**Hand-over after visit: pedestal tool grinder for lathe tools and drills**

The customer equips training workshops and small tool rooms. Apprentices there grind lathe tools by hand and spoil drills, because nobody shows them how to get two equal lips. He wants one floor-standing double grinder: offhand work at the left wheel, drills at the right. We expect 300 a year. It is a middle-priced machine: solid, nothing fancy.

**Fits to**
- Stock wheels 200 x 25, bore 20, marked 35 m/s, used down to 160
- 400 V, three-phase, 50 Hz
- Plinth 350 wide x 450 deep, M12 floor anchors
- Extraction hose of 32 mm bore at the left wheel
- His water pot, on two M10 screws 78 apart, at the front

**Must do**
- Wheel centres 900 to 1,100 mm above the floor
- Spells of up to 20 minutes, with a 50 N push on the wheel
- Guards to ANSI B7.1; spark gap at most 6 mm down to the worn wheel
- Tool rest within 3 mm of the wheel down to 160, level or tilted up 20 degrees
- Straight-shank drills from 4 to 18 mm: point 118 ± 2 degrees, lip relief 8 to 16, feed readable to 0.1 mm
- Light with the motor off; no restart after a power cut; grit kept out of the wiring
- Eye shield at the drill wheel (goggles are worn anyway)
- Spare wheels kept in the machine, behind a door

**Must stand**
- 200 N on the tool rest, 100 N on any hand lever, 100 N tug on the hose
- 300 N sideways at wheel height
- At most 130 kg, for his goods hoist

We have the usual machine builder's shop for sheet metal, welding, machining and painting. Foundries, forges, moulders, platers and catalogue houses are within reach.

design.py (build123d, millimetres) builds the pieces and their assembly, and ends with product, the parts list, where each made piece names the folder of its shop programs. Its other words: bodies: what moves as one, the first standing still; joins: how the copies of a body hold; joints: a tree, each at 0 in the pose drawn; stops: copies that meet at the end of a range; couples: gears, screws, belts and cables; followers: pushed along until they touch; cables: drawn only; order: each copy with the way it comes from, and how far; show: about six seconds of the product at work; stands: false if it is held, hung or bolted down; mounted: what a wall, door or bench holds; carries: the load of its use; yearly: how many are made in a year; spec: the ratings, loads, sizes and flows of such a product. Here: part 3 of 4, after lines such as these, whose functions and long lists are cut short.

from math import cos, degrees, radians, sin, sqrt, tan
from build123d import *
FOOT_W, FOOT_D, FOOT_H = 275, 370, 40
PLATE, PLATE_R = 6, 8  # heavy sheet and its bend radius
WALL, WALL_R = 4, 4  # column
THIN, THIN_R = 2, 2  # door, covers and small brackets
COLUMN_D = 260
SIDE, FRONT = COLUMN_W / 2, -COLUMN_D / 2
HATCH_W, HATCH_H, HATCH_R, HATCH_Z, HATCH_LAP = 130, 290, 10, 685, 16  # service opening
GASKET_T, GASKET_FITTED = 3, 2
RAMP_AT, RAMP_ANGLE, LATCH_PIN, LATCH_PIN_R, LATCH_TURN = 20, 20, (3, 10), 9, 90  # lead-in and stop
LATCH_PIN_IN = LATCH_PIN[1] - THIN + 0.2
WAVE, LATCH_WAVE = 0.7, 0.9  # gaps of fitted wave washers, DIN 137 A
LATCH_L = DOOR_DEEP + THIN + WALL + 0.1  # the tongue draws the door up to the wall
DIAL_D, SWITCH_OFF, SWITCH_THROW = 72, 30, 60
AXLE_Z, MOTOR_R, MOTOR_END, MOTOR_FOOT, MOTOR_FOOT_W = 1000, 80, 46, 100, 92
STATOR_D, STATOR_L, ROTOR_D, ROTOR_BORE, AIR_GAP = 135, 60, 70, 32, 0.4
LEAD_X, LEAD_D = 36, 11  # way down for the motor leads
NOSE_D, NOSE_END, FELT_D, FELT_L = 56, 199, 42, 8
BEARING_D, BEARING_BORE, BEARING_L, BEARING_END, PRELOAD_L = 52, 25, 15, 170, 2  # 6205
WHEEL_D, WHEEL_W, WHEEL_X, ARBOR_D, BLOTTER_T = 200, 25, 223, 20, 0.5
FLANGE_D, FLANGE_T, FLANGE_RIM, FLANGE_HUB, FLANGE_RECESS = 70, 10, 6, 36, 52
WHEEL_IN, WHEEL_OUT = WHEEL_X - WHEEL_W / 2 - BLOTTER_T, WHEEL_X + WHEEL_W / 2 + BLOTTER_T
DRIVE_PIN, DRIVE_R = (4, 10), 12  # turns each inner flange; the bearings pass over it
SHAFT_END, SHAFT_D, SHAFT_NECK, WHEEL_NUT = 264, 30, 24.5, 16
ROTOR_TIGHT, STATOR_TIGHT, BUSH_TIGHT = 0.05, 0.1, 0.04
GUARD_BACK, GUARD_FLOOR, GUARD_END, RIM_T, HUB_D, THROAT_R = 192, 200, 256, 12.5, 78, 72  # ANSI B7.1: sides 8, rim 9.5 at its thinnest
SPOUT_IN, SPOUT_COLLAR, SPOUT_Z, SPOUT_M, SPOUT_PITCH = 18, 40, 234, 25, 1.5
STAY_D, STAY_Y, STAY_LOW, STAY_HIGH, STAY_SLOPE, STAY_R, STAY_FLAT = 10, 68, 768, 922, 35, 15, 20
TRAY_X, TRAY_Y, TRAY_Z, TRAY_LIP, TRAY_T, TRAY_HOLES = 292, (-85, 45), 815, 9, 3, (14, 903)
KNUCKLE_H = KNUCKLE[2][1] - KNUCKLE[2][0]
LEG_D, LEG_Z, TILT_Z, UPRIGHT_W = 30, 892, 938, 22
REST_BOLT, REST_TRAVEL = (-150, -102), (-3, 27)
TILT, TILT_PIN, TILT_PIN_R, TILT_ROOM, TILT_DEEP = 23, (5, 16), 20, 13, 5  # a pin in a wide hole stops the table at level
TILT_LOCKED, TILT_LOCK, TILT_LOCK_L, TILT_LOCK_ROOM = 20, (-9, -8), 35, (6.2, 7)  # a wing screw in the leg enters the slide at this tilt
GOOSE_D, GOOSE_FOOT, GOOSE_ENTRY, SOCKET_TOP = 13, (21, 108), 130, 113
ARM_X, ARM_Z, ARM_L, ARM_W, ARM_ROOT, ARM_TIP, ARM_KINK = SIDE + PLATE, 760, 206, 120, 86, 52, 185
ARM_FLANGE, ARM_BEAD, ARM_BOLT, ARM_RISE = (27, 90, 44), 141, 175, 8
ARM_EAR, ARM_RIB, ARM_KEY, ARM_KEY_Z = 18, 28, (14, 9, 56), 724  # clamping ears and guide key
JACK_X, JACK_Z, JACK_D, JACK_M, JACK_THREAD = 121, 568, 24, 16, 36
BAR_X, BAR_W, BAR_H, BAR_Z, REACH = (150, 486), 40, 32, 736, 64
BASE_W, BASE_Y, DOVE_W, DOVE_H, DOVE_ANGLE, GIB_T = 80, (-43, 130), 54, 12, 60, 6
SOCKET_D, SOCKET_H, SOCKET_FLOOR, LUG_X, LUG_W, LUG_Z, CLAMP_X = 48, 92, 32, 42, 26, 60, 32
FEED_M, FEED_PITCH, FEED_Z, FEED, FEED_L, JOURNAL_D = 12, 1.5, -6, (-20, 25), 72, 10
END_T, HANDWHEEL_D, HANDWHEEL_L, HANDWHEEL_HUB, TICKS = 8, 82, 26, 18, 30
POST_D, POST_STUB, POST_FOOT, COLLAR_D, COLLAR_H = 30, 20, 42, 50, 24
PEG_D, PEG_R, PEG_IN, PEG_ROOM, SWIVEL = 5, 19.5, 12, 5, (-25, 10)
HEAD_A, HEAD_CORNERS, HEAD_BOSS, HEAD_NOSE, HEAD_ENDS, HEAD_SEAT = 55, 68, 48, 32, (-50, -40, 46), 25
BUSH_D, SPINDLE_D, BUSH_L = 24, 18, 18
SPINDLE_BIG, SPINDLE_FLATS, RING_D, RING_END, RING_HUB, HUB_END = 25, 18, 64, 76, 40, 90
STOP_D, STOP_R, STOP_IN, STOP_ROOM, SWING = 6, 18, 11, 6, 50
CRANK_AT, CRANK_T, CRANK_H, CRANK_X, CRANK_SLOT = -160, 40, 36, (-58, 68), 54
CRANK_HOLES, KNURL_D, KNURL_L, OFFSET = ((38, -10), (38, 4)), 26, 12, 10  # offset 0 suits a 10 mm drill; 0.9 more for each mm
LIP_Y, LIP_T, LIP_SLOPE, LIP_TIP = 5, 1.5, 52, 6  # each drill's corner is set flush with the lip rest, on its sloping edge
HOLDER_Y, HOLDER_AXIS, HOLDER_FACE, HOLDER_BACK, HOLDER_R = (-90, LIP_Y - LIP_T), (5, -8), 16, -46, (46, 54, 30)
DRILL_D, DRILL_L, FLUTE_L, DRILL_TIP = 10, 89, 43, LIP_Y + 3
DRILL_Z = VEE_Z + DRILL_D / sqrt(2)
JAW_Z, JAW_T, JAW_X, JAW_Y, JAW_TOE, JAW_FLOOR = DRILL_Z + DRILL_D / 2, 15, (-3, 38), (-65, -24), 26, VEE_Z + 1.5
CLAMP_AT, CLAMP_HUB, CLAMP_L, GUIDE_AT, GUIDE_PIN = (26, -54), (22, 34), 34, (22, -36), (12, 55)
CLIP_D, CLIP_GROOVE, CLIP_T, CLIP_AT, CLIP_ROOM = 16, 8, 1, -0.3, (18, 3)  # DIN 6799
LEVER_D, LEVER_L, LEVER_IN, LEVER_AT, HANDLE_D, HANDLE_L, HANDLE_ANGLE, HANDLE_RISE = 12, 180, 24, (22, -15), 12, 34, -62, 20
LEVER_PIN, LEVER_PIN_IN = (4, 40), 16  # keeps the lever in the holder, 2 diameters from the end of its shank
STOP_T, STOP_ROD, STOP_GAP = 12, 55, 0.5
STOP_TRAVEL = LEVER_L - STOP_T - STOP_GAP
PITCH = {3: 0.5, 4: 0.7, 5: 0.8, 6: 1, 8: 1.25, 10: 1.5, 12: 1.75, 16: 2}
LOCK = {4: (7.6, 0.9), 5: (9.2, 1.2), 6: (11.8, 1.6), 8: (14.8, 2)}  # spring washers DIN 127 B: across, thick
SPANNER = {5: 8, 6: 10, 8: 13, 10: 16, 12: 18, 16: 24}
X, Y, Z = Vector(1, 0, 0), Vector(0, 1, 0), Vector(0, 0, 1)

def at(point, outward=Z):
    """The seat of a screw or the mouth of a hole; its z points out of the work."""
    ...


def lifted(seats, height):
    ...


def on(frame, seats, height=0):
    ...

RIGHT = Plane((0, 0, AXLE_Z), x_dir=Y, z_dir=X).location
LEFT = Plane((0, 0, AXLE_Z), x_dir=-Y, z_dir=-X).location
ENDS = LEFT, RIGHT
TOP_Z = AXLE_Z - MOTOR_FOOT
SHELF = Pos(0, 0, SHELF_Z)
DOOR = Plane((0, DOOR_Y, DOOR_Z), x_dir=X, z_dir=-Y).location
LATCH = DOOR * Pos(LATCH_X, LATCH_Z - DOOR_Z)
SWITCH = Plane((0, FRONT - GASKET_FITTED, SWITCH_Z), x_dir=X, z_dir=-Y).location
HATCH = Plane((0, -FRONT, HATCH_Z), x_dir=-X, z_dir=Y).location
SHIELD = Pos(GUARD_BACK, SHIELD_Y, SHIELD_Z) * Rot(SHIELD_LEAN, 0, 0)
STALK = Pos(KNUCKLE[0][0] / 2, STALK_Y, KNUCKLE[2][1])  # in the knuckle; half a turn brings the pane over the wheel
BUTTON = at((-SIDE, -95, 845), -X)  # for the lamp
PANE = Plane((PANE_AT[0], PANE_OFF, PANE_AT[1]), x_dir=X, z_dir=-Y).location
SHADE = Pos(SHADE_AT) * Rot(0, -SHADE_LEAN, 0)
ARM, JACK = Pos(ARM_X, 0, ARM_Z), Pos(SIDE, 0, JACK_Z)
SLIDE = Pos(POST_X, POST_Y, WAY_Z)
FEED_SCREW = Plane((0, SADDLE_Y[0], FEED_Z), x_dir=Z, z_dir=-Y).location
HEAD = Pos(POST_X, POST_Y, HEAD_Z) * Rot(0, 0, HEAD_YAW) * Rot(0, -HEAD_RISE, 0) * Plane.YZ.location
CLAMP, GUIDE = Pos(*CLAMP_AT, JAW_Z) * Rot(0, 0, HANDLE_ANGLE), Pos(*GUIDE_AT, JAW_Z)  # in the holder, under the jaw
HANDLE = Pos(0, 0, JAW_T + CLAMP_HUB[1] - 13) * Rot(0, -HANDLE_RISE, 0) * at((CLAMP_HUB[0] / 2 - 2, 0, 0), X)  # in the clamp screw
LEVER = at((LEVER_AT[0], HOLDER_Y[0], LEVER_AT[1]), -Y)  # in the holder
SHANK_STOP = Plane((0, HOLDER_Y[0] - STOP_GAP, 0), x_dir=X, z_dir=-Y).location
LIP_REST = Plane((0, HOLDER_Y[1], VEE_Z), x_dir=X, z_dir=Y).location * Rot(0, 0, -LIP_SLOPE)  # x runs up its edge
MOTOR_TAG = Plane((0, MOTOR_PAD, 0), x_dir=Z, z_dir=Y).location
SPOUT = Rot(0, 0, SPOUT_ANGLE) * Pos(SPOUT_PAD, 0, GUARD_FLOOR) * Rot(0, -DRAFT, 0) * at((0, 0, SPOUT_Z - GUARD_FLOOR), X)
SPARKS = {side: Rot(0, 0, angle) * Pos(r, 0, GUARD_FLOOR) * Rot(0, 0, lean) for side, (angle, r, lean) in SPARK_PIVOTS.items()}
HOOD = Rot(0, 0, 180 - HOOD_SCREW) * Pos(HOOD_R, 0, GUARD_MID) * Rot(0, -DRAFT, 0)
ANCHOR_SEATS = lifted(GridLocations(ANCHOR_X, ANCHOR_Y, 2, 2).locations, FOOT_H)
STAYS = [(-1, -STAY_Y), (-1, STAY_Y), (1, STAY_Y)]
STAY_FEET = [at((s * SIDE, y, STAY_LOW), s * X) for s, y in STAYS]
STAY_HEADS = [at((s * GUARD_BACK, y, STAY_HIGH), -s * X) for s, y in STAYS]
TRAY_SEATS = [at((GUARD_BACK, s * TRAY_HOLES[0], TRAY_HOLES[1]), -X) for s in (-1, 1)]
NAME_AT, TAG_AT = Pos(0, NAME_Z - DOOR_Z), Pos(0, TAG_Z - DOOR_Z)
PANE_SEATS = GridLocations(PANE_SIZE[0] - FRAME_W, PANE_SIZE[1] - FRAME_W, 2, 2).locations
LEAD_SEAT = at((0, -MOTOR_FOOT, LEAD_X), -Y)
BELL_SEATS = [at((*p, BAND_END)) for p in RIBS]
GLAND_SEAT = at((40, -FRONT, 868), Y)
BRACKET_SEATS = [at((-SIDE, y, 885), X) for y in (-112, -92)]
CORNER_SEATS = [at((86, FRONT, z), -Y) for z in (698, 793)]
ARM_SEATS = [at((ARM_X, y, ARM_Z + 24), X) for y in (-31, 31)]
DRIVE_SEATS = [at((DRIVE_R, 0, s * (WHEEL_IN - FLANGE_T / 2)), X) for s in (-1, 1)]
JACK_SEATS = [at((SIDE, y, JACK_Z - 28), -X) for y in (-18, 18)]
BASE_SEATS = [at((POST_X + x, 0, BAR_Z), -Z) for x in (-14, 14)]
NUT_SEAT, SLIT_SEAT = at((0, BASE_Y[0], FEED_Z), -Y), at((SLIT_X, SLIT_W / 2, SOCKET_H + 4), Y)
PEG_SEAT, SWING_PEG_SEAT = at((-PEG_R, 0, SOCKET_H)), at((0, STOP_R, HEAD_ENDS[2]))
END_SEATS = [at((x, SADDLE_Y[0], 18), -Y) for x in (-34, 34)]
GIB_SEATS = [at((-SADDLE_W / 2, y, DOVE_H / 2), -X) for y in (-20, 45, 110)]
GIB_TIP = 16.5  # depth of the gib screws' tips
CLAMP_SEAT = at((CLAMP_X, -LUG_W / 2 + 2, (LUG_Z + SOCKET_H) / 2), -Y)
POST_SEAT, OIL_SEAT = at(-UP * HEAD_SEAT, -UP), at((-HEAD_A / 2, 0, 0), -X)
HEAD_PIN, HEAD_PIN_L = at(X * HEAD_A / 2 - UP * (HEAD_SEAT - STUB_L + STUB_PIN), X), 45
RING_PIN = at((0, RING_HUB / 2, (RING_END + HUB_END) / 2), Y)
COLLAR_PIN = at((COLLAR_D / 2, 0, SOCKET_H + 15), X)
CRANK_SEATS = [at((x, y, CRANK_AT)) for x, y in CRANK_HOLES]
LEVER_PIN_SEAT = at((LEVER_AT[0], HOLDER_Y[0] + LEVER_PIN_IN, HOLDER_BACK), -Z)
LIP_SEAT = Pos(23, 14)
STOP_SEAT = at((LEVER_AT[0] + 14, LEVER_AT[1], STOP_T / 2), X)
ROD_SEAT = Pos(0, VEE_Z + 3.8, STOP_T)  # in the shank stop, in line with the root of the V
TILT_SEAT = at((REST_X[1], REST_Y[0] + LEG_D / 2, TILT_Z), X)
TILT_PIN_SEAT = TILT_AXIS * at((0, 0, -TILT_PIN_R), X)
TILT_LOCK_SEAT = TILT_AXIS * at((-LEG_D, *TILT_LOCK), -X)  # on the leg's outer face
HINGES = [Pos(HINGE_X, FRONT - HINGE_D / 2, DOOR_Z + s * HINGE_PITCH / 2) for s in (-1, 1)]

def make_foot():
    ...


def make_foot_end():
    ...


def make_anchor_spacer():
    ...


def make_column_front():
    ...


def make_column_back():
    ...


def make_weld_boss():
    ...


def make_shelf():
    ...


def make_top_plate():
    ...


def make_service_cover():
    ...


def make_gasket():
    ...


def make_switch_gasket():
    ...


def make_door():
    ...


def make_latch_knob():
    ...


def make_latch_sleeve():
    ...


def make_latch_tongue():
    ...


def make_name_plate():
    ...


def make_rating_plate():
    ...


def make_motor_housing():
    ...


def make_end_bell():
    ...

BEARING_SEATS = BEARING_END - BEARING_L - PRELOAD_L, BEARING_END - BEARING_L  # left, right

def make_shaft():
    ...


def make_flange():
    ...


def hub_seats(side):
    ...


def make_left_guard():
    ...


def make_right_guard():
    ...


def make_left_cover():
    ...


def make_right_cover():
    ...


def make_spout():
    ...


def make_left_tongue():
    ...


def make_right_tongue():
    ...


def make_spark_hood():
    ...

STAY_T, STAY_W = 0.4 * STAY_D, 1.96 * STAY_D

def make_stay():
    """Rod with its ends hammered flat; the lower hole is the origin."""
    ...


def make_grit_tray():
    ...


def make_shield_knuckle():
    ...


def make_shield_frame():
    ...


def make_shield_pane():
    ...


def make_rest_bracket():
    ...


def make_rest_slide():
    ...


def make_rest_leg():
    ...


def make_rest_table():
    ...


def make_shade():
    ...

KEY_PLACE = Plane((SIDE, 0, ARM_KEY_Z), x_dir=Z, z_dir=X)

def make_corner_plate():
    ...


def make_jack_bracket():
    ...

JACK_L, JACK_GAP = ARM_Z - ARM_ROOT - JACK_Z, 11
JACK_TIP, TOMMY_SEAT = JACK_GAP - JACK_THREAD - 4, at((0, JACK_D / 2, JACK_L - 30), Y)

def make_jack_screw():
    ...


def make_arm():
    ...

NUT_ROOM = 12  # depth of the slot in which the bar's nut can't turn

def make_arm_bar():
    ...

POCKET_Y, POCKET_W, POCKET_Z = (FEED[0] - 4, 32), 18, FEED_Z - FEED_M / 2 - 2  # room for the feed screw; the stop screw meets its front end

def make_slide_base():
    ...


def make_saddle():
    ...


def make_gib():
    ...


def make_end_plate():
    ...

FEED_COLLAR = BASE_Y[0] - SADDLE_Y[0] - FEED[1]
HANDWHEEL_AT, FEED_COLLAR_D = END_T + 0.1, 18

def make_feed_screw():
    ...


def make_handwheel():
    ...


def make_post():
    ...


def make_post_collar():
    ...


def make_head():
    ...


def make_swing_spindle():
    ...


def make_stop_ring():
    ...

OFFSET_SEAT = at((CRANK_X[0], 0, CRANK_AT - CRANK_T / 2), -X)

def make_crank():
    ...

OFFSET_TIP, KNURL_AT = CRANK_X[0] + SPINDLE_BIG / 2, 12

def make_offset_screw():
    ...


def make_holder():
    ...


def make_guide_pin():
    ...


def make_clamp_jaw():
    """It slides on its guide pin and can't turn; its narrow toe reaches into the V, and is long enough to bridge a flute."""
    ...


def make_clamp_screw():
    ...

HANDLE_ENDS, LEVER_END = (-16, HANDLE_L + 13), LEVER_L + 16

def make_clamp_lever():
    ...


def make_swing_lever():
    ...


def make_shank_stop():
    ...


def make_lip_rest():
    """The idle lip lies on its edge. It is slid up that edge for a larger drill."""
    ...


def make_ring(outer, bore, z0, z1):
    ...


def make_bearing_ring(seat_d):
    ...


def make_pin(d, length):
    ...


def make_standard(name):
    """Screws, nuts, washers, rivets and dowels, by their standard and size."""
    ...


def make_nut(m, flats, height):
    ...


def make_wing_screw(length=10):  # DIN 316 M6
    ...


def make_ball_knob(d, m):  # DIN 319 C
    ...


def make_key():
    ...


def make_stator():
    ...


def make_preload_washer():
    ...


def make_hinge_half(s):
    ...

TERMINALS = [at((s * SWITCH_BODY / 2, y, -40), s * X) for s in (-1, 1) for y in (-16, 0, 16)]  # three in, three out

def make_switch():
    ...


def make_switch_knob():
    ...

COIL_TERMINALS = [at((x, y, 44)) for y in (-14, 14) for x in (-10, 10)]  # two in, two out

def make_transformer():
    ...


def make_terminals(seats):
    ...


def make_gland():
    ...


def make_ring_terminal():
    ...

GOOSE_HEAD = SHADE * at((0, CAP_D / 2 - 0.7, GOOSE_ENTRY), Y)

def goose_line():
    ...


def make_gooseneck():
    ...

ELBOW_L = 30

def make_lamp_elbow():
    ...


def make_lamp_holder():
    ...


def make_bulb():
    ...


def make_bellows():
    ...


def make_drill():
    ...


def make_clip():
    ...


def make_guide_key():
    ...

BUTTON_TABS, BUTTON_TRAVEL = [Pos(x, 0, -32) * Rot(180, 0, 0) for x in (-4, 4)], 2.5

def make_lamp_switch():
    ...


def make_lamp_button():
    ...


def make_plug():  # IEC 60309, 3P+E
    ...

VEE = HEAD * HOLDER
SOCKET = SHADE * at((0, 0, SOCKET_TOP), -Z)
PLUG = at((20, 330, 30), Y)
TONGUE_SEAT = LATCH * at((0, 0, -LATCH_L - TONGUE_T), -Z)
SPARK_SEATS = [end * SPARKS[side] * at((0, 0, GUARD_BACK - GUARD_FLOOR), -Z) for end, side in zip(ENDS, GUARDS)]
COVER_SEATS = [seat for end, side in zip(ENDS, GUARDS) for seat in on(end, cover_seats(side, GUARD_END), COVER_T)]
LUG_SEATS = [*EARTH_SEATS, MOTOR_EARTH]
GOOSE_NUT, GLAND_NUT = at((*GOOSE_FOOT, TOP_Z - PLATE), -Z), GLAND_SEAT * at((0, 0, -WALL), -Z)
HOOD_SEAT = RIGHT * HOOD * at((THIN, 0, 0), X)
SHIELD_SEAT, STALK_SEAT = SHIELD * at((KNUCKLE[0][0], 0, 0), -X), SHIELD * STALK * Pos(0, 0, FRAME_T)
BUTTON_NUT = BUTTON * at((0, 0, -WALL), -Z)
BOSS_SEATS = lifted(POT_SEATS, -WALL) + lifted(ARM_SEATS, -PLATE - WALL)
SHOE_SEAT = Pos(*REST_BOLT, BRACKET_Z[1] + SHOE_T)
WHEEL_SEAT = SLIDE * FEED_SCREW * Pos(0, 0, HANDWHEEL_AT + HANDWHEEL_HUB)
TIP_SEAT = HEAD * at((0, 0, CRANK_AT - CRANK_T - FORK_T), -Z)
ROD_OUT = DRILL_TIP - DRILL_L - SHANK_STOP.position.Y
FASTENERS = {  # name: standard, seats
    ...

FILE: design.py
    "Bell washer": ("DIN127 M6", on(LEFT, BELL_SEATS) + on(RIGHT, BELL_SEATS)),
    "Bell screw": ("ISO4762 M6x30", on(LEFT, BELL_SEATS, LOCK[6][1]) + on(RIGHT, BELL_SEATS, LOCK[6][1])),
    "Hub set screw": ("ISO4026 M8x12", on(LEFT, hub_seats("left"), 12) + on(RIGHT, hub_seats("right"), 12)),
    "Cover washer": ("DIN127 M6", COVER_SEATS),
    "Cover screw": ("ISO7045 M6x20", lifted(COVER_SEATS, LOCK[6][1])),
    "Stay bolt": ("ISO4017 M6x16", lifted(STAY_FEET, STAY_T)),
    "Stay nut": ("ISO7040 M6", [seat * at((0, 0, -WALL), -Z) for seat in STAY_FEET]),
    "Stay washer": ("DIN127 M6", lifted(STAY_HEADS, STAY_T)),
    "Stay screw": ("ISO4017 M6x12", lifted(STAY_HEADS, STAY_T + LOCK[6][1])),
    "Tray washer": ("DIN127 M6", lifted(TRAY_SEATS, TRAY_T)),
    "Tray screw": ("ISO4017 M6x12", lifted(TRAY_SEATS, TRAY_T + LOCK[6][1])),
    "Hood washer": ("DIN127 M6", [HOOD_SEAT]),

    "Tongue washer": ("DIN127 M5", SPARK_SEATS),
    "Tongue screw": ("ISO4762 M5x16", lifted(SPARK_SEATS, LOCK[5][1])),
    "Shield wave washer": ("DIN137 M8", [SHIELD_SEAT]),
    "Shield washer": ("ISO7089 M8", lifted([SHIELD_SEAT], WAVE)),
    "Shield bolt": ("ISO4017 M8x35", lifted([SHIELD_SEAT], WAVE + 1.6)),
    "Shield nut": ("ISO7040 M8", [SHIELD * at((GUARD_FLOOR - GUARD_BACK, 0, 0), X)]),
    "Stalk wave washer": ("DIN137 M5", [STALK_SEAT]),
    "Stalk washer": ("ISO7089 M5", lifted([STALK_SEAT], WAVE)),
    "Stalk bolt": ("ISO4017 M5x35", lifted([STALK_SEAT], WAVE + 1)),
    "Stalk nut": ("ISO7040 M5", [SHIELD * STALK * at((0, 0, -KNUCKLE_H), -Z)]),
    "Pane screw": ("ISO7045 M3x5", on(SHIELD * STALK * PANE, PANE_SEATS, THIN)),
    "Bracket washer": ("DIN127 M8", lifted(BRACKET_SEATS, WALL)),
    "Bracket screw": ("ISO4762 M8x16", lifted(BRACKET_SEATS, WALL + LOCK[8][1])),
    "Rest washer": ("ISO7089 M8", [SHOE_SEAT]),
    "Rest bolt": ("ISO4017 M8x25", lifted([SHOE_SEAT], 1.6)),
    "Tilt bolt": ("ISO4017 M10x40", lifted([TILT_SEAT], UPRIGHT_W + 2.5)),
    "Corner screw": ("ISO4762 M4x10", lifted(CORNER_SEATS, PLATE)),
    "Jack bracket washer": ("DIN127 M8", lifted(JACK_SEATS, WALL)),
    "Jack bracket screw": ("ISO4762 M8x20", lifted(JACK_SEATS, WALL + LOCK[8][1])),
    "Arm washer": ("ISO7089 M10", lifted(ARM_SEATS, ARM_EAR)),
    "Arm screw": ("ISO4017 M10x45", lifted(ARM_SEATS, ARM_EAR + 2)),
    "Bar washer": ("ISO7089 M12", [ARM * Pos(ARM_BOLT, 0)]),
    "Bar bolt": ("ISO4017 M12x60", [ARM * Pos(ARM_BOLT, 0, 2.5)]),

    "Bar nut": ("ISO4032 M12", [Pos(ARM_X + ARM_BOLT, 0, BAR_Z - BAR_H + NUT_ROOM) * Rot(180, 0, 0)]),
    "Base screw": ("ISO4762 M8x45", lifted(BASE_SEATS, BAR_H)),
    "Gib screw": ("ISO4026 M5x25", on(SLIDE, GIB_SEATS, 25 - GIB_TIP)),
    "Gib nut": ("ISO4032 M5", on(SLIDE, GIB_SEATS)),
    "End plate screw": ("ISO4762 M6x20", on(SLIDE, END_SEATS, END_T)),
    "Slide stop screw": ("ISO4762 M8x25", [SLIDE * Pos(0, 0, SOCKET_FLOOR)]),
    "Handwheel washer": ("ISO7089 M8", [WHEEL_SEAT]),
    "Handwheel nut": ("ISO7040 M8", lifted([WHEEL_SEAT], 1.6)),
    "Swivel peg": ("ISO8734 5x16", on(SLIDE, [PEG_SEAT], -PEG_IN)),
    "Socket screw": ("ISO4762 M8x25", [SLIDE * CLAMP_SEAT]),
    "Swing peg": ("ISO8734 6x16", on(HEAD, [SWING_PEG_SEAT], -STOP_IN)),
    "Oil screw": ("ISO7045 M6x8", [HEAD * OIL_SEAT]),
    "Crank washer": ("ISO7089 M10", [TIP_SEAT]),
    "Crank bolt": ("ISO4017 M10x35", lifted([TIP_SEAT], 2)),
    "Holder screw": ("ISO4762 M6x55", on(HEAD, CRANK_SEATS)),
    "Shank stop screw": ("ISO4762 M5x12", on(VEE * SHANK_STOP, [STOP_SEAT], 4)),
    "Stop rod": (f"ROD M5x{STOP_ROD}", on(VEE * SHANK_STOP, [ROD_SEAT], STOP_ROD - STOP_T - ROD_OUT)),
    "Stop rod nut": ("ISO4032 M5", on(VEE * SHANK_STOP, [ROD_SEAT])),
    "Lip rest screw": ("ISO7045 M4x8", on(VEE * LIP_REST, [LIP_SEAT], LIP_T)),
}


def fasteners(name):
    standard, seats = FASTENERS[name]
    part = make_standard(standard)
    return [seat * part for seat in seats]


if __name__ == "__main__":
    foot_end, tag, bell, disc, stay = make_foot_end(), make_rating_plate(), make_end_bell(), make_flange(), make_stay()
    lower, upper, nut, ball = make_hinge_half(-1), make_hinge_half(1), make_nut(WHEEL_NUT, SPANNER[WHEEL_NUT], 14.8), make_ball_knob(40, 10)
    inner, outer = make_bearing_ring(BEARING_BORE), make_bearing_ring(BEARING_D)
    wheel, blotter = make_ring(WHEEL_D, ARBOR_D, -WHEEL_W / 2, WHEEL_W / 2), make_ring(FLANGE_D + 4, ARBOR_D, 0, BLOTTER_T)
    felt, bush = make_ring(FELT_D + 1.5, SHAFT_NECK - 0.5, NOSE_END - FELT_L, NOSE_END), make_ring(BUSH_D + BUSH_TIGHT, SPINDLE_D, 0, BUSH_L)
    spacer, lug, boss, drive = make_anchor_spacer(), make_ring_terminal(), make_weld_boss(), make_pin(*DRIVE_PIN)
    assembly = Compound(children=[
        Location() * make_foot(),  # Foot-1
        *[Plane((s * FOOT_W / 2, 0, 0), x_dir=-s * Y, z_dir=-s * X).location * foot_end for s in (-1, 1)],  # Foot end
        *[seat * spacer for seat in lifted(ANCHOR_SEATS, -PLATE)],  # Anchor spacer
        Location() * make_column_front(),  # Column front-1
        Location() * make_column_back(),  # Column back-1
        *[seat * boss for seat in BOSS_SEATS],  # Weld boss
        SHELF * make_shelf(),  # Shelf-1
        Pos(0, 0, TOP_Z) * make_top_plate(),  # Top plate-1
        HATCH * make_gasket(),  # Hatch gasket-1
        HATCH * Pos(0, 0, GASKET_FITTED) * make_service_cover(),  # Service cover-1
        DOOR * make_door(),  # Door-1
        *[place * lower for place in HINGES],  # Hinge lower half
        *[place * upper for place in HINGES],  # Hinge upper half
        DOOR * NAME_AT * make_name_plate(),  # Name plate-1
        DOOR * TAG_AT * tag,  # Door plate-1
        LATCH * make_latch_knob(),  # Latch knob-1
        LATCH * Pos(LATCH_PIN_R, 0, LATCH_PIN_IN - LATCH_PIN[1]) * make_pin(*LATCH_PIN),  # Latch pin-1
        LATCH * make_latch_sleeve(),  # Latch sleeve-1
        LATCH * Pos(0, 0, -LATCH_L) * make_latch_tongue(),  # Latch tongue-1
        TONGUE_SEAT * make_ring(15, 5.3, 0, 1),  # Latch washer-1
        SWITCH * Pos(0, 0, -GASKET_FITTED) * make_switch_gasket(),  # Switch gasket-1
        SWITCH * make_switch(),  # Switch-1
        SWITCH * make_terminals(TERMINALS),  # Switch terminals-1
        SWITCH * make_switch_knob(),  # Switch knob-1
        BUTTON * make_lamp_switch(),  # Lamp switch-1
        BUTTON * make_lamp_button(),  # Lamp button-1
        BUTTON_NUT * make_nut(16, 18, 3),  # Lamp switch nut-1
        GLAND_SEAT * make_gland(),  # Cable gland-1
        GLAND_NUT * make_nut(20, 24, 3),  # Gland nut-1
        *[seat * lug for seat in LUG_SEATS],  # Earth terminal
        SHELF * make_transformer(),  # Transformer-1
        RIGHT * LEAD_SEAT * make_ring(LEAD_D + 1, 8, -30, PLATE + 4),  # Lead bush-1
        PLUG * make_plug(),  # Mains plug-1
        RIGHT * make_motor_housing(),  # Motor housing-1
        RIGHT * MOTOR_TAG * tag,  # Motor plate-1
        RIGHT * make_stator(),  # Motor stator-1
        RIGHT * make_ring(ROTOR_D, ROTOR_BORE, -STATOR_L / 2, STATOR_L / 2),  # Motor rotor-1
        RIGHT * make_shaft(),  # Shaft-1
        *[seat * drive for seat in on(RIGHT, DRIVE_SEATS, -DRIVE_PIN[1])],  # Drive pin
        *[end * bell for end in ENDS],  # End bell
        *[end * Pos(0, 0, z) * inner for end, z in zip(ENDS, BEARING_SEATS)],  # Bearing inner ring
        *[end * Pos(0, 0, z) * outer for end, z in zip(ENDS, BEARING_SEATS)],  # Bearing outer ring
        LEFT * Pos(0, 0, BEARING_END - PRELOAD_L) * make_preload_washer(),  # Preload washer-1
        *[end * felt for end in ENDS],  # Felt seal
        *[Plane((s * x, 0, AXLE_Z), x_dir=Y, z_dir=s * way).location * disc for x, way in ((WHEEL_IN, -X), (WHEEL_OUT, X)) for s in (-1, 1)],  # Flange
        *[end * Pos(0, 0, z) * blotter for z in (WHEEL_IN, WHEEL_OUT - BLOTTER_T) for end in ENDS],  # Blotter
        *[end * Pos(0, 0, WHEEL_X) * wheel for end in ENDS],  # Grinding wheel
        LEFT * Pos(0, 0, WHEEL_OUT + FLANGE_T) * nut,  # Left wheel nut-1
        RIGHT * Pos(0, 0, WHEEL_OUT + FLANGE_T) * nut,  # Right wheel nut-1
        LEFT * make_left_guard(),  # Left guard-1
        RIGHT * make_right_guard(),  # Right guard-1
        LEFT * make_left_cover(),  # Left cover-1
        RIGHT * make_right_cover(),  # Right cover-1
        LEFT * SPOUT * make_spout(),  # Dust spout-1
        LEFT * SPARKS["left"] * make_left_tongue(),  # Left tongue-1
        RIGHT * SPARKS["right"] * make_right_tongue(),  # Right tongue-1
        RIGHT * HOOD * make_spark_hood(),  # Spark hood-1
        HOOD_SEAT * Pos(0, 0, 1.6) * Rot(0, 0, 20) * make_wing_screw(),  # Wing screw-1
        *[Pos(s * SIDE, y, STAY_LOW) * Rot(0, 0, 90 - 90 * s) * stay for s, y in STAYS],  # Stay
        Location() * make_grit_tray(),  # Grit tray-1
        SHIELD * make_shield_knuckle(),  # Shield knuckle-1
        SHIELD * STALK * make_shield_frame(),  # Shield frame-1
        SHIELD * STALK * PANE * make_shield_pane(),  # Shield pane-1
        Location() * make_rest_bracket(),  # Rest bracket-1
        Location() * make_rest_slide(),  # Rest slide-1
        Location() * make_rest_leg(),  # Rest leg-1
        Location() * make_rest_table(),  # Rest table-1
        TILT_PIN_SEAT * Pos(0, 0, TILT_DEEP - 1 - TILT_PIN[1]) * make_pin(*TILT_PIN),  # Tilt pin-1
        TILT_LOCK_SEAT * Pos(0, 0, TILT_LOCK_L - LEG_D) * make_wing_screw(TILT_LOCK_L),  # Tilt lock-1
        TILT_SEAT * make_ring(23, 10.5, UPRIGHT_W, UPRIGHT_W + 2.5),  # Tilt washer-1
        Location() * make_gooseneck(),  # Gooseneck-1
        GOOSE_NUT * make_nut(10, 14, 3),  # Gooseneck nut-1
        SHADE * make_shade(),  # Shade-1
        SHADE * make_lamp_elbow(),  # Lamp elbow-1
        SOCKET * make_lamp_holder(),  # Lamp holder-1
        SOCKET * Pos(0, 0, 30) * make_bulb(),  # Bulb-1
        Location() * make_corner_plate(),  # Corner plate-1
        KEY_PLACE.location * make_guide_key(),  # Guide key-1
        JACK * make_jack_bracket(),  # Jack bracket-1
        Pos(JACK_X, 0, JACK_Z) * make_jack_screw(),  # Jack screw-1
        ARM * make_arm(),  # Arm-1
        Location() * make_arm_bar(),  # Arm bar-1
        SLIDE * make_slide_base(),  # Slide base-1
        SLIDE * make_saddle(),  # Saddle-1
        SLIDE * make_gib(),  # Gib-1
        SLIDE * make_end_plate(),  # End plate-1
        SLIDE * FEED_SCREW * make_feed_screw(),  # Feed screw-1
        SLIDE * FEED_SCREW * make_key(),  # Key-1
        SLIDE * FEED_SCREW * Pos(0, 0, HANDWHEEL_AT) * make_handwheel(),  # Handwheel-1
        SLIDE * make_post(),  # Post-1
        SLIDE * make_post_collar(),  # Post collar-1
        SLIDE * COLLAR_PIN * Pos(0, 0, -COLLAR_D / 2 - 20) * make_pin(6, 40),  # Collar pin-1
        HEAD * make_head(),  # Head-1
        HEAD * HEAD_PIN * Pos(0, 0, -HEAD_PIN_L) * make_pin(5, HEAD_PIN_L),  # Head pin-1
        *[HEAD * Pos(0, 0, z) * bush for z in (HEAD_ENDS[0], HEAD_ENDS[2] - BUSH_L)],  # Bush
        HEAD * make_swing_spindle(),  # Swing spindle-1
        HEAD * make_stop_ring(),  # Stop ring-1
        HEAD * RING_PIN * Pos(0, 0, -RING_HUB) * make_pin(5, RING_HUB),  # Ring pin-1
        HEAD * make_bellows(),  # Bellows-1
        HEAD * make_crank(),  # Crank-1
        HEAD * OFFSET_SEAT * make_offset_screw(),  # Offset screw-1
        VEE * make_holder(),  # Drill holder-1
        VEE * make_clamp_jaw(),  # Clamp jaw-1
        VEE * GUIDE * make_guide_pin(),  # Guide pin-1
        VEE * CLAMP * Pos(0, 0, CLIP_AT) * make_clip(),  # Jaw clip-1
        VEE * CLAMP * make_clamp_screw(),  # Clamp screw-1
        VEE * CLAMP * HANDLE * make_clamp_lever(),  # Clamp lever-1
        VEE * CLAMP * HANDLE * Pos(0, 0, HANDLE_L) * make_ball_knob(32, 8),  # Small ball knob-1
        VEE * LEVER * make_swing_lever(),  # Swing lever-1
        VEE * LEVER_PIN_SEAT * Pos(0, 0, -LEVER_PIN[1]) * make_pin(*LEVER_PIN),  # Lever pin-1
        *[place * ball for place in (HEAD * Pos(0, 0, HUB_END), VEE * LEVER * Pos(0, 0, LEVER_L))],  # Ball knob
        VEE * SHANK_STOP * make_shank_stop(),  # Shank stop-1
        VEE * LIP_REST * make_lip_rest(),  # Lip rest-1
        VEE * Pos(0, DRILL_TIP, DRILL_Z) * Rot(-90, 0, 0) * make_drill(),  # Twist drill-1
        *fasteners("Hatch screw"),  # Hatch screw
        *fasteners("Plate rivet"),  # Plate rivet
        *fasteners("Motor plate screw"),  # Motor plate screw
        *fasteners("Latch wave washer"),  # Latch wave washer
        *fasteners("Latch screw"),  # Latch screw
        *fasteners("Switch screw"),  # Switch screw
        *fasteners("Transformer washer"),  # Transformer washer
        *fasteners("Transformer screw"),  # Transformer screw
        *fasteners("Earth washer"),  # Earth washer
        *fasteners("Earth screw"),  # Earth screw
        *fasteners("Motor washer"),  # Motor washer
        *fasteners("Motor screw"),  # Motor screw
        *fasteners("Stator screw"),  # Stator screw
        *fasteners("Bell washer"),  # Bell washer
        *fasteners("Bell screw"),  # Bell screw
        *fasteners("Hub set screw"),  # Hub set screw
        *fasteners("Cover washer"),  # Cover washer
        *fasteners("Cover screw"),  # Cover screw
        *fasteners("Stay bolt"),  # Stay bolt
        *fasteners("Stay nut"),  # Stay nut
        *fasteners("Stay washer"),  # Stay washer
        *fasteners("Stay screw"),  # Stay screw
        *fasteners("Tray washer"),  # Tray washer
        *fasteners("Tray screw"),  # Tray screw
        *fasteners("Hood washer"),  # Hood washer
        *fasteners("Tongue washer"),  # Tongue washer
        *fasteners("Tongue screw"),  # Tongue screw
        *fasteners("Shield wave washer"),  # Shield wave washer

        *fasteners("Shield washer"),  # Shield washer
        *fasteners("Shield bolt"),  # Shield bolt
        *fasteners("Shield nut"),  # Shield nut
        *fasteners("Stalk wave washer"),  # Stalk wave washer
        *fasteners("Stalk washer"),  # Stalk washer
        *fasteners("Stalk bolt"),  # Stalk bolt
        *fasteners("Stalk nut"),  # Stalk nut
        *fasteners("Pane screw"),  # Pane screw
        *fasteners("Bracket washer"),  # Bracket washer
        *fasteners("Bracket screw"),  # Bracket screw
        *fasteners("Rest washer"),  # Rest washer
        *fasteners("Rest bolt"),  # Rest bolt
        *fasteners("Tilt bolt"),  # Tilt bolt
        *fasteners("Corner screw"),  # Corner screw
        *fasteners("Jack bracket washer"),  # Jack bracket washer
        *fasteners("Jack bracket screw"),  # Jack bracket screw
        *fasteners("Arm washer"),  # Arm washer
        *fasteners("Arm screw"),  # Arm screw

        *fasteners("Bar washer"),  # Bar washer
        *fasteners("Bar bolt"),  # Bar bolt
        *fasteners("Bar nut"),  # Bar nut
        *fasteners("Base screw"),  # Base screw
        *fasteners("Gib screw"),  # Gib screw
        *fasteners("Gib nut"),  # Gib nut
        *fasteners("End plate screw"),  # End plate screw
        *fasteners("Slide stop screw"),  # Slide stop screw
        *fasteners("Handwheel washer"),  # Handwheel washer
        *fasteners("Handwheel nut"),  # Handwheel nut
        *fasteners("Swivel peg"),  # Swivel peg
        *fasteners("Socket screw"),  # Socket screw
        *fasteners("Swing peg"),  # Swing peg
        *fasteners("Oil screw"),  # Oil screw
        *fasteners("Crank washer"),  # Crank washer
        *fasteners("Crank bolt"),  # Crank bolt
        *fasteners("Holder screw"),  # Holder screw
        *fasteners("Shank stop screw"),  # Shank stop screw
        *fasteners("Stop rod"),  # Stop rod
        *fasteners("Stop rod nut"),  # Stop rod nut
        *fasteners("Lip rest screw"),  # Lip rest screw
    ])


# ---------------------------------------------------------------- product
GREEN, GREY, BROWN, BLACK, BRIGHT = "#a3bdb4 paint", "#8f918a paint", "#5e4a4c paint", "blackened steel", "bare steel"
S235, DC01, FREE, C45, IRON = "mild steel S235", "steel DC01", "free-cutting steel 11SMnPb30", "steel C45", "cast iron"
ALU, HINGE = "aluminium 5052-H32", "weld-on lift-off hinge, barrel 12, length 60"
CAM_SWITCH = "rotary cam switch 16 A 400 V, 2 positions 0-1, 3-pole, with overload and no-volt release, IP54 from the front, plate 100 x 100"
SEALED = "deep groove ball bearing 6205-2RS, 25 x 52 x 15"
PUSH_BUTTON = "panel push button 16 mm, latching, flush, 3 A"
WINDING = "three-phase induction motor set, stator and cage rotor 135 x 60, 400 V 750 W 2850 rpm, S2 30 min"


def screw_thread(male, d, start, end, pitch=None):
    return {"male": male, "d": d, "pitch": pitch or PITCH[d], "from": xyz(start), "to": xyz(end)}


def xyz(v):
    return [round(c, 3) for c in Vector(v)]


def origin(place):
    return xyz(place.position)


def out(place, sign=1):
    return xyz(sign * place.z_axis.direction)


def along(male, d, seat, start, end, pitch=None):
    return screw_thread(male, d, (seat * Pos(0, 0, start)).position, (seat * Pos(0, 0, end)).position, pitch)


THREADS = {  # between made pieces
    "Jack bracket": [along(False, JACK_M, Pos(JACK_X - SIDE, 0), 0, -JACK_THREAD - 8)],
    "Jack screw": [along(True, JACK_M, Pos(), JACK_GAP - 4, JACK_TIP)],
    "Slide base": [along(False, FEED_M, NUT_SEAT, 0, BASE_Y[0] - POCKET_Y[0], FEED_PITCH)],
    "Feed screw": [along(True, FEED_M, Pos(0, 0, -FEED_COLLAR), -3, -FEED_L, FEED_PITCH)],
    "Crank": [along(False, 10, OFFSET_SEAT, 0, CRANK_X[0] + CRANK_SLOT / 2)],
    "Offset screw": [along(True, 10, Pos(), KNURL_AT - 3, OFFSET_TIP)],
    "Left guard": [along(False, SPOUT_M, SPOUT, 0, -SPOUT_IN - 2, SPOUT_PITCH)],
    "Dust spout": [along(True, SPOUT_M, Pos(), -3, -SPOUT_IN, SPOUT_PITCH)],
    "Drill holder": [along(False, 10, Pos(CLAMP_AT), JAW_FLOOR - CLIP_ROOM[1], HOLDER_BACK)],
    "Clamp screw": [along(True, 10, Pos(), -4, -CLAMP_L), along(False, 10, HANDLE, 0, 2 - CLAMP_HUB[0])],
    "Clamp lever": [along(True, 10, Pos(), -3, HANDLE_ENDS[0])],
    "Rest leg": [along(False, 6, TILT_LOCK_SEAT, 0, -LEG_D)],  # for the bought wing screw
}


def made(material, finish, *names):
    return {name: {"folder": name.lower().replace(" ", "_"), "material": material, "finish": finish, "threads": THREADS.get(name, [])} for name in names}


def bought(name, material, finish, **more):
    return {"bought": name, "material": material, "finish": finish, **more}


def sold_as(standard):
    kind, size = standard.split()
    if kind == "DIN127":
        m = int(size[1:])
        return bought(f"spring lock washer M{m}, DIN 127 B, {m + 0.1} x {LOCK[m][0]} x {LOCK[m][1]}", "spring steel", "zinc steel")
    if kind == "ISO8734":
        return bought(f"hardened dowel pin {size.replace('x', ' m6 x ')}, steel, ISO 8734", "bearing steel 100Cr6", BRIGHT)
    return {"bought": standard}


def copies(*names):
    """Every copy of these pieces."""
    counts = {name: len(seats) for name, (_, seats) in FASTENERS.items()} | COUNTS
    return [f"{name}-{k + 1}" for name in names for k in range(counts.get(name, 1))]


def put(names, way, travel):
    return {"put": names.split(", ") if isinstance(names, str) else names, "from": xyz(way), "travel": travel}


def group(name, first, *steps):
    return {"group": name, "steps": [{"put": first.split(", ")}, *steps]}


def fit(name, travel=70):
    """Steps that bring fasteners in along their own axes."""
    return [put(f"{name}-{k + 1}", out(seat), travel) for k, seat in enumerate(FASTENERS[name][1])]


def through_hatch(copy, seat, back=35):
    clear = seat * Pos(0, 0, back)
    return {"put": [copy], "path": [xyz(clear.position - seat.position), xyz(Vector(0, 0, HATCH_Z) - clear.position), [0, COLUMN_D, 0]]}


def fit_inside(name):
    return [through_hatch(f"{name}-{k + 1}", seat) for k, seat in enumerate(FASTENERS[name][1])]


def hinge(name, on, moves, place, sign=1, **more):
    return {"name": name, "type": "hinge", "on": on, "moves": moves, "at": origin(place), "axis": out(place, sign), **more}


def screw(name, on, moves, place, m, **more):
    return hinge(name, on, moves, place, **more) | {"type": "screw", "pitch": PITCH[m]}


def slide(name, on, moves, place, way, **more):
    return {"name": name, "type": "slide", "on": on, "moves": moves, "at": origin(place), "axis": xyz(way), **more}


def cable(d, colour, *points):
    """A run through these points; each takes its direction from its neighbours."""
    p = [Vector(point) for point in points]
    ways = [(p[min(k + 1, len(p) - 1)] - p[max(k - 1, 0)]).normalized() for k in range(len(p))]
    return {"d": d, "finish": colour, "through": [["frame", xyz(point), xyz(way)] for point, way in zip(p, ways)]}


def lead(terminal):
    """From a terminal outward."""
    return [(terminal * Pos(0, 0, z)).position for z in (-1, 6, 22)]


COUNTS = {"Foot end": 2, "Anchor spacer": 4, "Weld boss": len(BOSS_SEATS), "Drive pin": 2, "Earth terminal": 3, "Hinge lower half": 2, "Hinge upper half": 2, "End bell": 2, "Bearing inner ring": 2, "Bearing outer ring": 2, "Felt seal": 2,
          "Flange": 4, "Blotter": 4, "Grinding wheel": 2, "Stay": len(STAYS), "Bush": 2, "Ball knob": 2}
GLAND_X, _, GLAND_Z = GLAND_SEAT.position
SHEATH_END = Vector(GLAND_X, 115, GLAND_Z)
CORES = "brown plastic", "black plastic", "grey plastic"
POLES, COILS, TABS = on(SWITCH, TERMINALS), on(SHELF, COIL_TERMINALS), on(BUTTON, BUTTON_TABS)
EARTH_ENDS = [[(seat * Pos(x, 0, 2)).position for x in (17.8, 26)] for seat in LUG_SEATS]
GOOSE = goose_line()
WORKING_REACH, WORKING_FEED = 55, -1.9  # the drill's lip lies on the middle of the wheel
JAW_LIFT, SHIELD_DOWN = 30, 150
TURN, JACK_TURN, BACKED_OFF = 360 / FEED_PITCH, 360 / PITCH[JACK_M], (OFFSET + 1) * 360 / PITCH[10]

product = {
    "name": "Pedestal tool grinder with drill sharpening arm and lamp",
    "yearly": 300,
    "pieces": {
        **made(S235, GREEN, "Foot", "Foot end", "Anchor spacer", "Column front", "Column back", "Shelf", "Top plate", "Left tongue", "Right tongue"),
        **made(S235, "#98b09a paint", "Corner plate", "Rest leg"),
        **made(DC01, GREEN, "Service cover", "Door", "Spark hood"),
        **made(IRON, GREEN, "Motor housing", "End bell", "Left guard", "Right guard", "Left cover", "Right cover", "Jack bracket"),
        **made(IRON, GREY, "Arm", "Saddle"),
        **made(IRON, "#5c5654 paint", "Drill holder"),
        **made(S235, GREY, "Rest bracket", "Rest slide", "Stay", "End plate"),
        **made(S235, "#55585a paint", "Grit tray", "Shield frame"),
        **made(FREE, GREEN, "Dust spout"),
        **made(FREE, "zinc steel", "Latch knob", "Flange"),
        **made(S235, "zinc steel", "Latch sleeve", "Latch tongue"),
        **made(FREE, BLACK, "Jack screw", "Post collar", "Stop ring", "Offset screw", "Clamp screw", "Clamp lever", "Swing lever"),
        **made(FREE, BRIGHT, "Handwheel", "Head"),
        **made(C45, BRIGHT, "Shaft", "Feed screw"),
        **made(S235, BRIGHT, "Rest table"),
        **made(C45, BLACK, "Arm bar", "Slide base", "Post", "Swing spindle", "Crank"),
        **made(S235, BLACK, "Clamp jaw", "Shank stop", "Lip rest"),
        **made("brass C360", "brass", "Gib"),
        **made(ALU, BROWN, "Shade"),
        **made(ALU, "#8c8a88 paint", "Name plate"),
        **made("PC", "#d9ad62 plastic", "Shield pane"),
        "Door plate": {"folder": "rating_plate", "material": ALU, "finish": "#33302f paint"},
        "Motor plate": {"folder": "rating_plate", "material": ALU, "finish": "#c9c9c4 paint"},
        **made(S235, GREEN, "Weld boss", "Shield knuckle"),
        **made(C45, BRIGHT, "Guide pin"),
        **made("foam", "black rubber", "Hatch gasket", "Switch gasket"),
        **{name: sold_as(standard) for name, (standard, _) in FASTENERS.items()},
        "Hinge lower half": bought(HINGE, S235, GREEN, grams=32),
        "Hinge upper half": bought(HINGE, S235, GREEN, grams=19),
        "Latch washer": bought("large or penny washer ISO7093 M5, 15 x 1, zinc steel", "steel", "zinc steel"),
        "Tilt washer": bought("conical spring washer DIN 6796, 10.5 x 23 x 2.5, pressed flat, 22000 N", "spring steel", BLACK),
        "Jaw clip": bought("retaining washer (E-clip) DIN 6799, 8", "spring steel", BLACK),
        "Guide key": bought("round-ended key 14 x 9 x 56, DIN 6885", C45, BRIGHT),
        **{name: bought("slotted spring pin ISO 8752 {} x {}, heavy duty".format(*size), "spring steel", BLACK)
           for name, size in (("Latch pin", LATCH_PIN), ("Drive pin", DRIVE_PIN), ("Tilt pin", TILT_PIN), ("Lever pin", LEVER_PIN))},
        "Lamp switch": bought(PUSH_BUTTON, "stainless steel 304", "stainless steel", grams=13.7, threads=[screw_thread(True, 16, (0, 0, 0), -15 * Z, 1)]),
        "Lamp button": bought(PUSH_BUTTON, "stainless steel 304", "stainless steel", grams=2.3),
        "Lamp switch nut": bought("thin panel nut M16x1, hexagon 18, 3 thick, brass", "brass", "nickel", threads=[screw_thread(False, 16, (0, 0, 0), 3 * Z, 1)]),
        # The switch's three pieces are one unit; its six terminals are one copy
        "Switch": bought(CAM_SWITCH, "pa6", "#9b9796 plastic", grams=290),
        "Switch terminals": bought(CAM_SWITCH, "brass", "brass"),
        "Switch knob": bought(CAM_SWITCH, "pa6", "#23202e plastic", grams=45),
        "Transformer": bought("safety transformer 400 V to 24 V, 10 W, short-circuit-proof, with primary fuse T 63 mA", "steel", "black plastic", grams=380),
        "Lead bush": bought("rubber cable sleeve 12 x 8 x 40", "rubber CR", "black rubber"),
        "Cable gland": bought("cable gland M20 x 1.5, cable 7 to 13 mm, nylon, IP68", "pa6", "grey plastic", grams=10, threads=[screw_thread(True, 20, (0, 0, 0), -8 * Z, 1.5)]),
        "Gland nut": bought("thin panel nut M20x1.5, hexagon 24, 3 thick, brass", "brass", "brass", threads=[screw_thread(False, 20, (0, 0, 0), 3 * Z, 1.5)]),
        "Gooseneck nut": bought("thin panel nut M10x1, hexagon 14, 3 thick, brass", "brass", "brass", threads=[screw_thread(False, 10, (0, 0, 0), 3 * Z, 1)]),
        "Earth terminal": bought("crimped cable lug for M4, 1.5 mm2", "copper", "tin", grams=1),
        "Mains plug": bought("mains plug IEC 60309 3P+E, 16 A 400 V", "pa6", "#b3261e plastic", grams=170),
        "Motor stator": bought(WINDING, "steel", "copper", grams=5600),
        "Motor rotor": bought(WINDING, "steel", BRIGHT, grams=1300),
        "Bearing inner ring": bought(SEALED, "steel", BRIGHT, grams=38),
        "Bearing outer ring": bought(SEALED, "steel", BRIGHT, grams=90),
        "Preload washer": bought("wave spring washer 51.6 x 43.5 x 0.6, 100 N", "spring steel", BLACK, flexible=True),
        "Felt seal": bought("felt ring 24 x 43.5 x 8", "felt", "grey felt"),
        "Blotter": bought("wheel blotter 74 x 20 x 0.5", "card", "#d8d2c4 paint"),
        "Grinding wheel": bought("grinding wheel ISO 603-7, 200 x 25 x 20, white aluminium oxide, 35 m/s", "ceramic", "#e4e0e4 paint", grams=1650),
        "Left wheel nut": bought("hexagon nut ISO 8673 M16 x 1.5, left-hand", "steel", "zinc steel", threads=[screw_thread(False, 16, (0, 0, 0), 14.8 * Z, 1.5)]),
        "Right wheel nut": bought("hexagon nut ISO 8673 M16 x 1.5", "steel", "zinc steel", threads=[screw_thread(False, 16, (0, 0, 0), 14.8 * Z, 1.5)]),
        "Wing screw": bought("wing screw M6 x 10, DIN 316, zinc steel", "steel", "zinc steel", threads=[screw_thread(True, 6, (0, 0, 0), -10 * Z)]),
        "Tilt lock": bought("wing screw M6 x 35, DIN 316, zinc steel", "steel", "zinc steel", threads=[screw_thread(True, 6, (0, 0, 0), -TILT_LOCK_L * Z)]),
        "Gooseneck": bought("lamp gooseneck, 13 across, 600 long, M10x1 ends, 1.3 N m", "steel", BROWN, grams=383,
                            threads=[screw_thread(True, 10, end.position, (end * Pos(0, 0, -10)).position, 1) for end in (Pos(*GOOSE_FOOT, TOP_Z), GOOSE_HEAD)]),
        "Lamp elbow": bought("lamp elbow fitting, M10x1 inside and outside", "brass", "brass", grams=45,
                             threads=[screw_thread(True, 10, SOCKET_TOP * Z, (SOCKET_TOP - 9) * Z, 1), screw_thread(False, 10, (0, ELBOW_L, GOOSE_ENTRY), (0, 18, GOOSE_ENTRY), 1)]),
        "Lamp holder": bought("lamp holder E27 with M10x1 entry, rated 4 A", "pbt, glass-filled", "black plastic", grams=40,
                              threads=[screw_thread(False, 10, (0, 0, 0), 10 * Z, 1), screw_thread(False, 26.3, 52 * Z, 34 * Z, 3.63)]),
        "Bulb": bought("LED bulb E27, globe 45, 24 V 5 W", "pc", "white plastic", grams=20, threads=[screw_thread(True, 26.3, 23 * Z, 5 * Z, 3.63)]),
        "Key": bought("round-ended key 3 x 3 x 10, DIN 6885", C45, BRIGHT),
        "Collar pin": bought("slotted spring pin ISO 8752 6 x 40, heavy duty", "spring steel", BLACK),
        "Head pin": bought("slotted spring pin ISO 8752 5 x 45, heavy duty", "spring steel", BLACK),
        "Ring pin": bought("slotted spring pin ISO 8752 5 x 40, heavy duty", "spring steel", BLACK),
        "Bush": bought("sintered bronze bush 18 x 24 x 18", "sintered bronze", "bronze"),
        "Bellows": bought("round bellows 32 x 58 x 120", "rubber NBR", "#3c3436 rubber"),
        "Ball knob": bought("ball knob DIN 319 C40, M10, black", "bakelite", "black plastic", grams=44, threads=[screw_thread(False, 10, (0, 0, 0), 18 * Z)]),
        "Small ball knob": bought("ball knob DIN 319 C32, M8, black", "bakelite", "black plastic", grams=22.5, threads=[screw_thread(False, 8, (0, 0, 0), 14.5 * Z)]),
        "Twist drill": bought("stub twist drill DIN 1897, 10 mm", "steel", BRIGHT, prop=True),
    },
    "bodies": {
        "frame": ["Foot-1"],
        "wheels": copies("Shaft", "Drive pin", "Motor rotor", "Bearing inner ring", "Flange", "Blotter", "Grinding wheel", "Left wheel nut", "Right wheel nut"),
        "switch": ["Switch knob-1"],
        "lamp button": ["Lamp button-1"],
        "door": copies("Door", "Hinge upper half", "Name plate", "Door plate", "Plate rivet"),
        "latch": copies("Latch knob", "Latch pin", "Latch wave washer", "Latch sleeve", "Latch tongue", "Latch washer", "Latch screw"),
        "knuckle": copies("Shield knuckle", "Stalk wave washer", "Stalk washer", "Stalk bolt", "Stalk nut"),
        "shield": copies("Shield frame", "Shield pane", "Pane screw"),
        "rest slide": ["Rest slide-1"],
        "rest": copies("Rest leg", "Rest table", "Tilt pin", "Tilt washer", "Tilt bolt"),
        "tilt lock": ["Tilt lock-1"],
        "jack": ["Jack screw-1"],
        "arm": copies("Arm", "Bar washer", "Bar bolt", "Bar nut"),
        "bar": copies("Arm bar", "Slide base", "Base screw"),
        "saddle": copies("Saddle", "Gib", "Gib screw", "Gib nut", "End plate", "End plate screw", "Slide stop screw", "Swivel peg", "Socket screw"),
        "handwheel": copies("Feed screw", "Key", "Handwheel", "Handwheel washer", "Handwheel nut"),
        "post": copies("Post", "Post collar", "Collar pin", "Head", "Head pin", "Bush", "Swing peg", "Oil screw", "Bellows"),
        "spindle": copies("Swing spindle", "Stop ring", "Ring pin", "Crank washer", "Crank bolt") + ["Ball knob-1"],
        "holder": copies("Crank", "Drill holder", "Holder screw", "Swing lever", "Lever pin", "Lip rest", "Lip rest screw", "Twist drill") + ["Ball knob-2"],
        "offset screw": ["Offset screw-1"],
        "shank stop": copies("Shank stop", "Shank stop screw", "Stop rod", "Stop rod nut"),
        "jaw": copies("Clamp jaw", "Guide pin"),
        "clamp": copies("Clamp screw", "Jaw clip", "Clamp lever", "Small ball knob"),
    },
    "joins": [
        *[[copy, "Foot-1", "weld"] for copy in copies("Foot end", "Anchor spacer", "Column front", "Column back")],
        ["Column front-1", "Column back-1", "weld"],
        *[[plate, half, "weld"] for plate in copies("Shelf", "Top plate") for half in copies("Column front", "Column back")],
        *[[copy, "Column front-1", "weld"] for copy in copies("Hinge lower half")],
        *[[copy, "Door-1", "weld"] for copy in copies("Hinge upper half")],
        *[[copy, "Column back-1" if seat.position.Y > 0 else "Column front-1", "weld"] for copy, seat in zip(copies("Weld boss"), BOSS_SEATS)],
        ["Hatch gasket-1", "Column back-1", "glue"],
        ["Switch gasket-1", "Column front-1", "glue"],
        ["Rest table-1", "Rest leg-1", "weld"],
        ["Tilt pin-1", "Rest leg-1", "press"],
        ["Latch pin-1", "Latch knob-1", "press"],
        *[[copy, "Motor housing-1", "press"] for copy in copies("Motor stator", "Lead bush")],
        *[[copy, "Shaft-1", "press"] for copy in copies("Motor rotor", "Bearing inner ring", "Drive pin")],
        *[[f"Felt seal-{k}", f"End bell-{k}", "press"] for k in (1, 2)],
        ["Swivel peg-1", "Saddle-1", "press"],  # both pegs are also shut in by the floors of their slots
        *[[copy, "Post-1", "press"] for copy in copies("Collar pin", "Head pin")],
        *[[copy, "Head-1", "press"] for copy in copies("Post", "Bush", "Swing peg", "Bellows")],
        ["Ring pin-1", "Swing spindle-1", "press"],
        ["Swing lever-1", "Drill holder-1", "glue"],
        ["Lever pin-1", "Drill holder-1", "press"],
        ["Guide pin-1", "Clamp jaw-1", "press"],
        ["Jaw clip-1", "Clamp screw-1", "snap"],
    ],
    "joints": [
        hinge("wheels", "frame", "wheels", RIGHT),
        hinge("switch", "frame", "switch", SWITCH, -1, range=[0, SWITCH_THROW]),
        slide("lamp button", "frame", "lamp button", BUTTON, out(BUTTON, -1), range=[0, BUTTON_TRAVEL]),
        hinge("door", "frame", "door", HINGES[0], range=[0, 209], after={"latch": LATCH_TURN}, lifts_off=True),
        hinge("latch", "door", "latch", LATCH, range=[0, LATCH_TURN], holds_by=["Latch wave washer-1", "Door-1"]),
        hinge("shield tilt", "frame", "knuckle", SHIELD_SEAT, -1, range=[-22, 161.5], after={"shield turn": 180}, holds_by=["Shield wave washer-1", "Shield knuckle-1"]),
        hinge("shield turn", "knuckle", "shield", STALK_SEAT, holds_by=["Stalk wave washer-1", "Shield frame-1"]),
        # The rest's slot goes on to 27 for a worn wheel; the range ends at a new one
        slide("rest slide", "frame", "rest slide", SHOE_SEAT, Y, range=[REST_TRAVEL[0], 0.9], holds_by=["Rest washer-1", "Rest slide-1"]),
        hinge("rest tilt", "rest slide", "rest", TILT_SEAT, range=[0, TILT], holds_by=["Tilt washer-1", "Rest slide-1"]),
        # The lock goes 5 further in when the rest is at 20 degrees; the range starts with its end flush with the leg
        screw("tilt lock", "rest", "tilt lock", TILT_LOCK_SEAT, 6, range=[0, (LEG_D - 1) * 360 / PITCH[6]], comes_out=True),
        screw("jack", "frame", "jack", Pos(JACK_X, 0, JACK_Z), JACK_M, range=[lift * JACK_TURN for lift in (-JACK_GAP, ARM_RISE)]),
        slide("rise", "frame", "arm", ARM, Z, range=[-ARM_RISE, ARM_RISE], holds_by=["Arm washer-1", "Arm-1"]),
        slide("reach", "arm", "bar", Pos(ARM_X + ARM_BOLT, 0, BAR_Z), X, range=[0, REACH], holds_by=["Bar nut-1", "Arm bar-1"]),
        slide("feed", "bar", "saddle", SLIDE, Y, range=list(FEED)),
        hinge("handwheel", "saddle", "handwheel", SLIDE * FEED_SCREW, -1, range=[travel * TURN for travel in FEED]),
        hinge("swivel", "saddle", "post", SLIDE, range=list(SWIVEL), after={"reach": WORKING_REACH, "handwheel": WORKING_FEED * TURN}, holds_by=["Saddle-1", "Post-1"]),
        hinge("swing", "post", "spindle", HEAD, -1, range=[0, SWING], after={"reach": WORKING_REACH, "handwheel": WORKING_FEED * TURN, "swivel": SWIVEL[0]}, holds_by="hand"),

        slide("offset", "spindle", "holder", TIP_SEAT, HEAD.x_axis.direction, range=[-OFFSET, OFFSET], after={"offset screw": BACKED_OFF}, holds_by=["Crank washer-1", "Drill holder-1"]),
        # The offset screw goes 10 further in as the crank is shifted; the range starts with the crank in the middle
        screw("offset screw", "holder", "offset screw", HEAD * OFFSET_SEAT, 10, range=[0, 10600], comes_out=True),
        slide("shank stop", "holder", "shank stop", VEE * LEVER, out(VEE * LEVER), range=[0, STOP_TRAVEL], holds_by=["Shank stop screw-1", "Swing lever-1"]),
        # The jaw goes 8.5 further down on a 3 mm drill; the range starts on the 10 mm one
        slide("jaw", "holder", "jaw", VEE * GUIDE, out(VEE), range=[0, JAW_LIFT], comes_out=True),
        hinge("clamp", "jaw", "clamp", VEE * CLAMP, range=[0, JAW_LIFT * 360 / PITCH[10]], holds_by=["Clamp screw-1", "Clamp jaw-1"]),
    ],
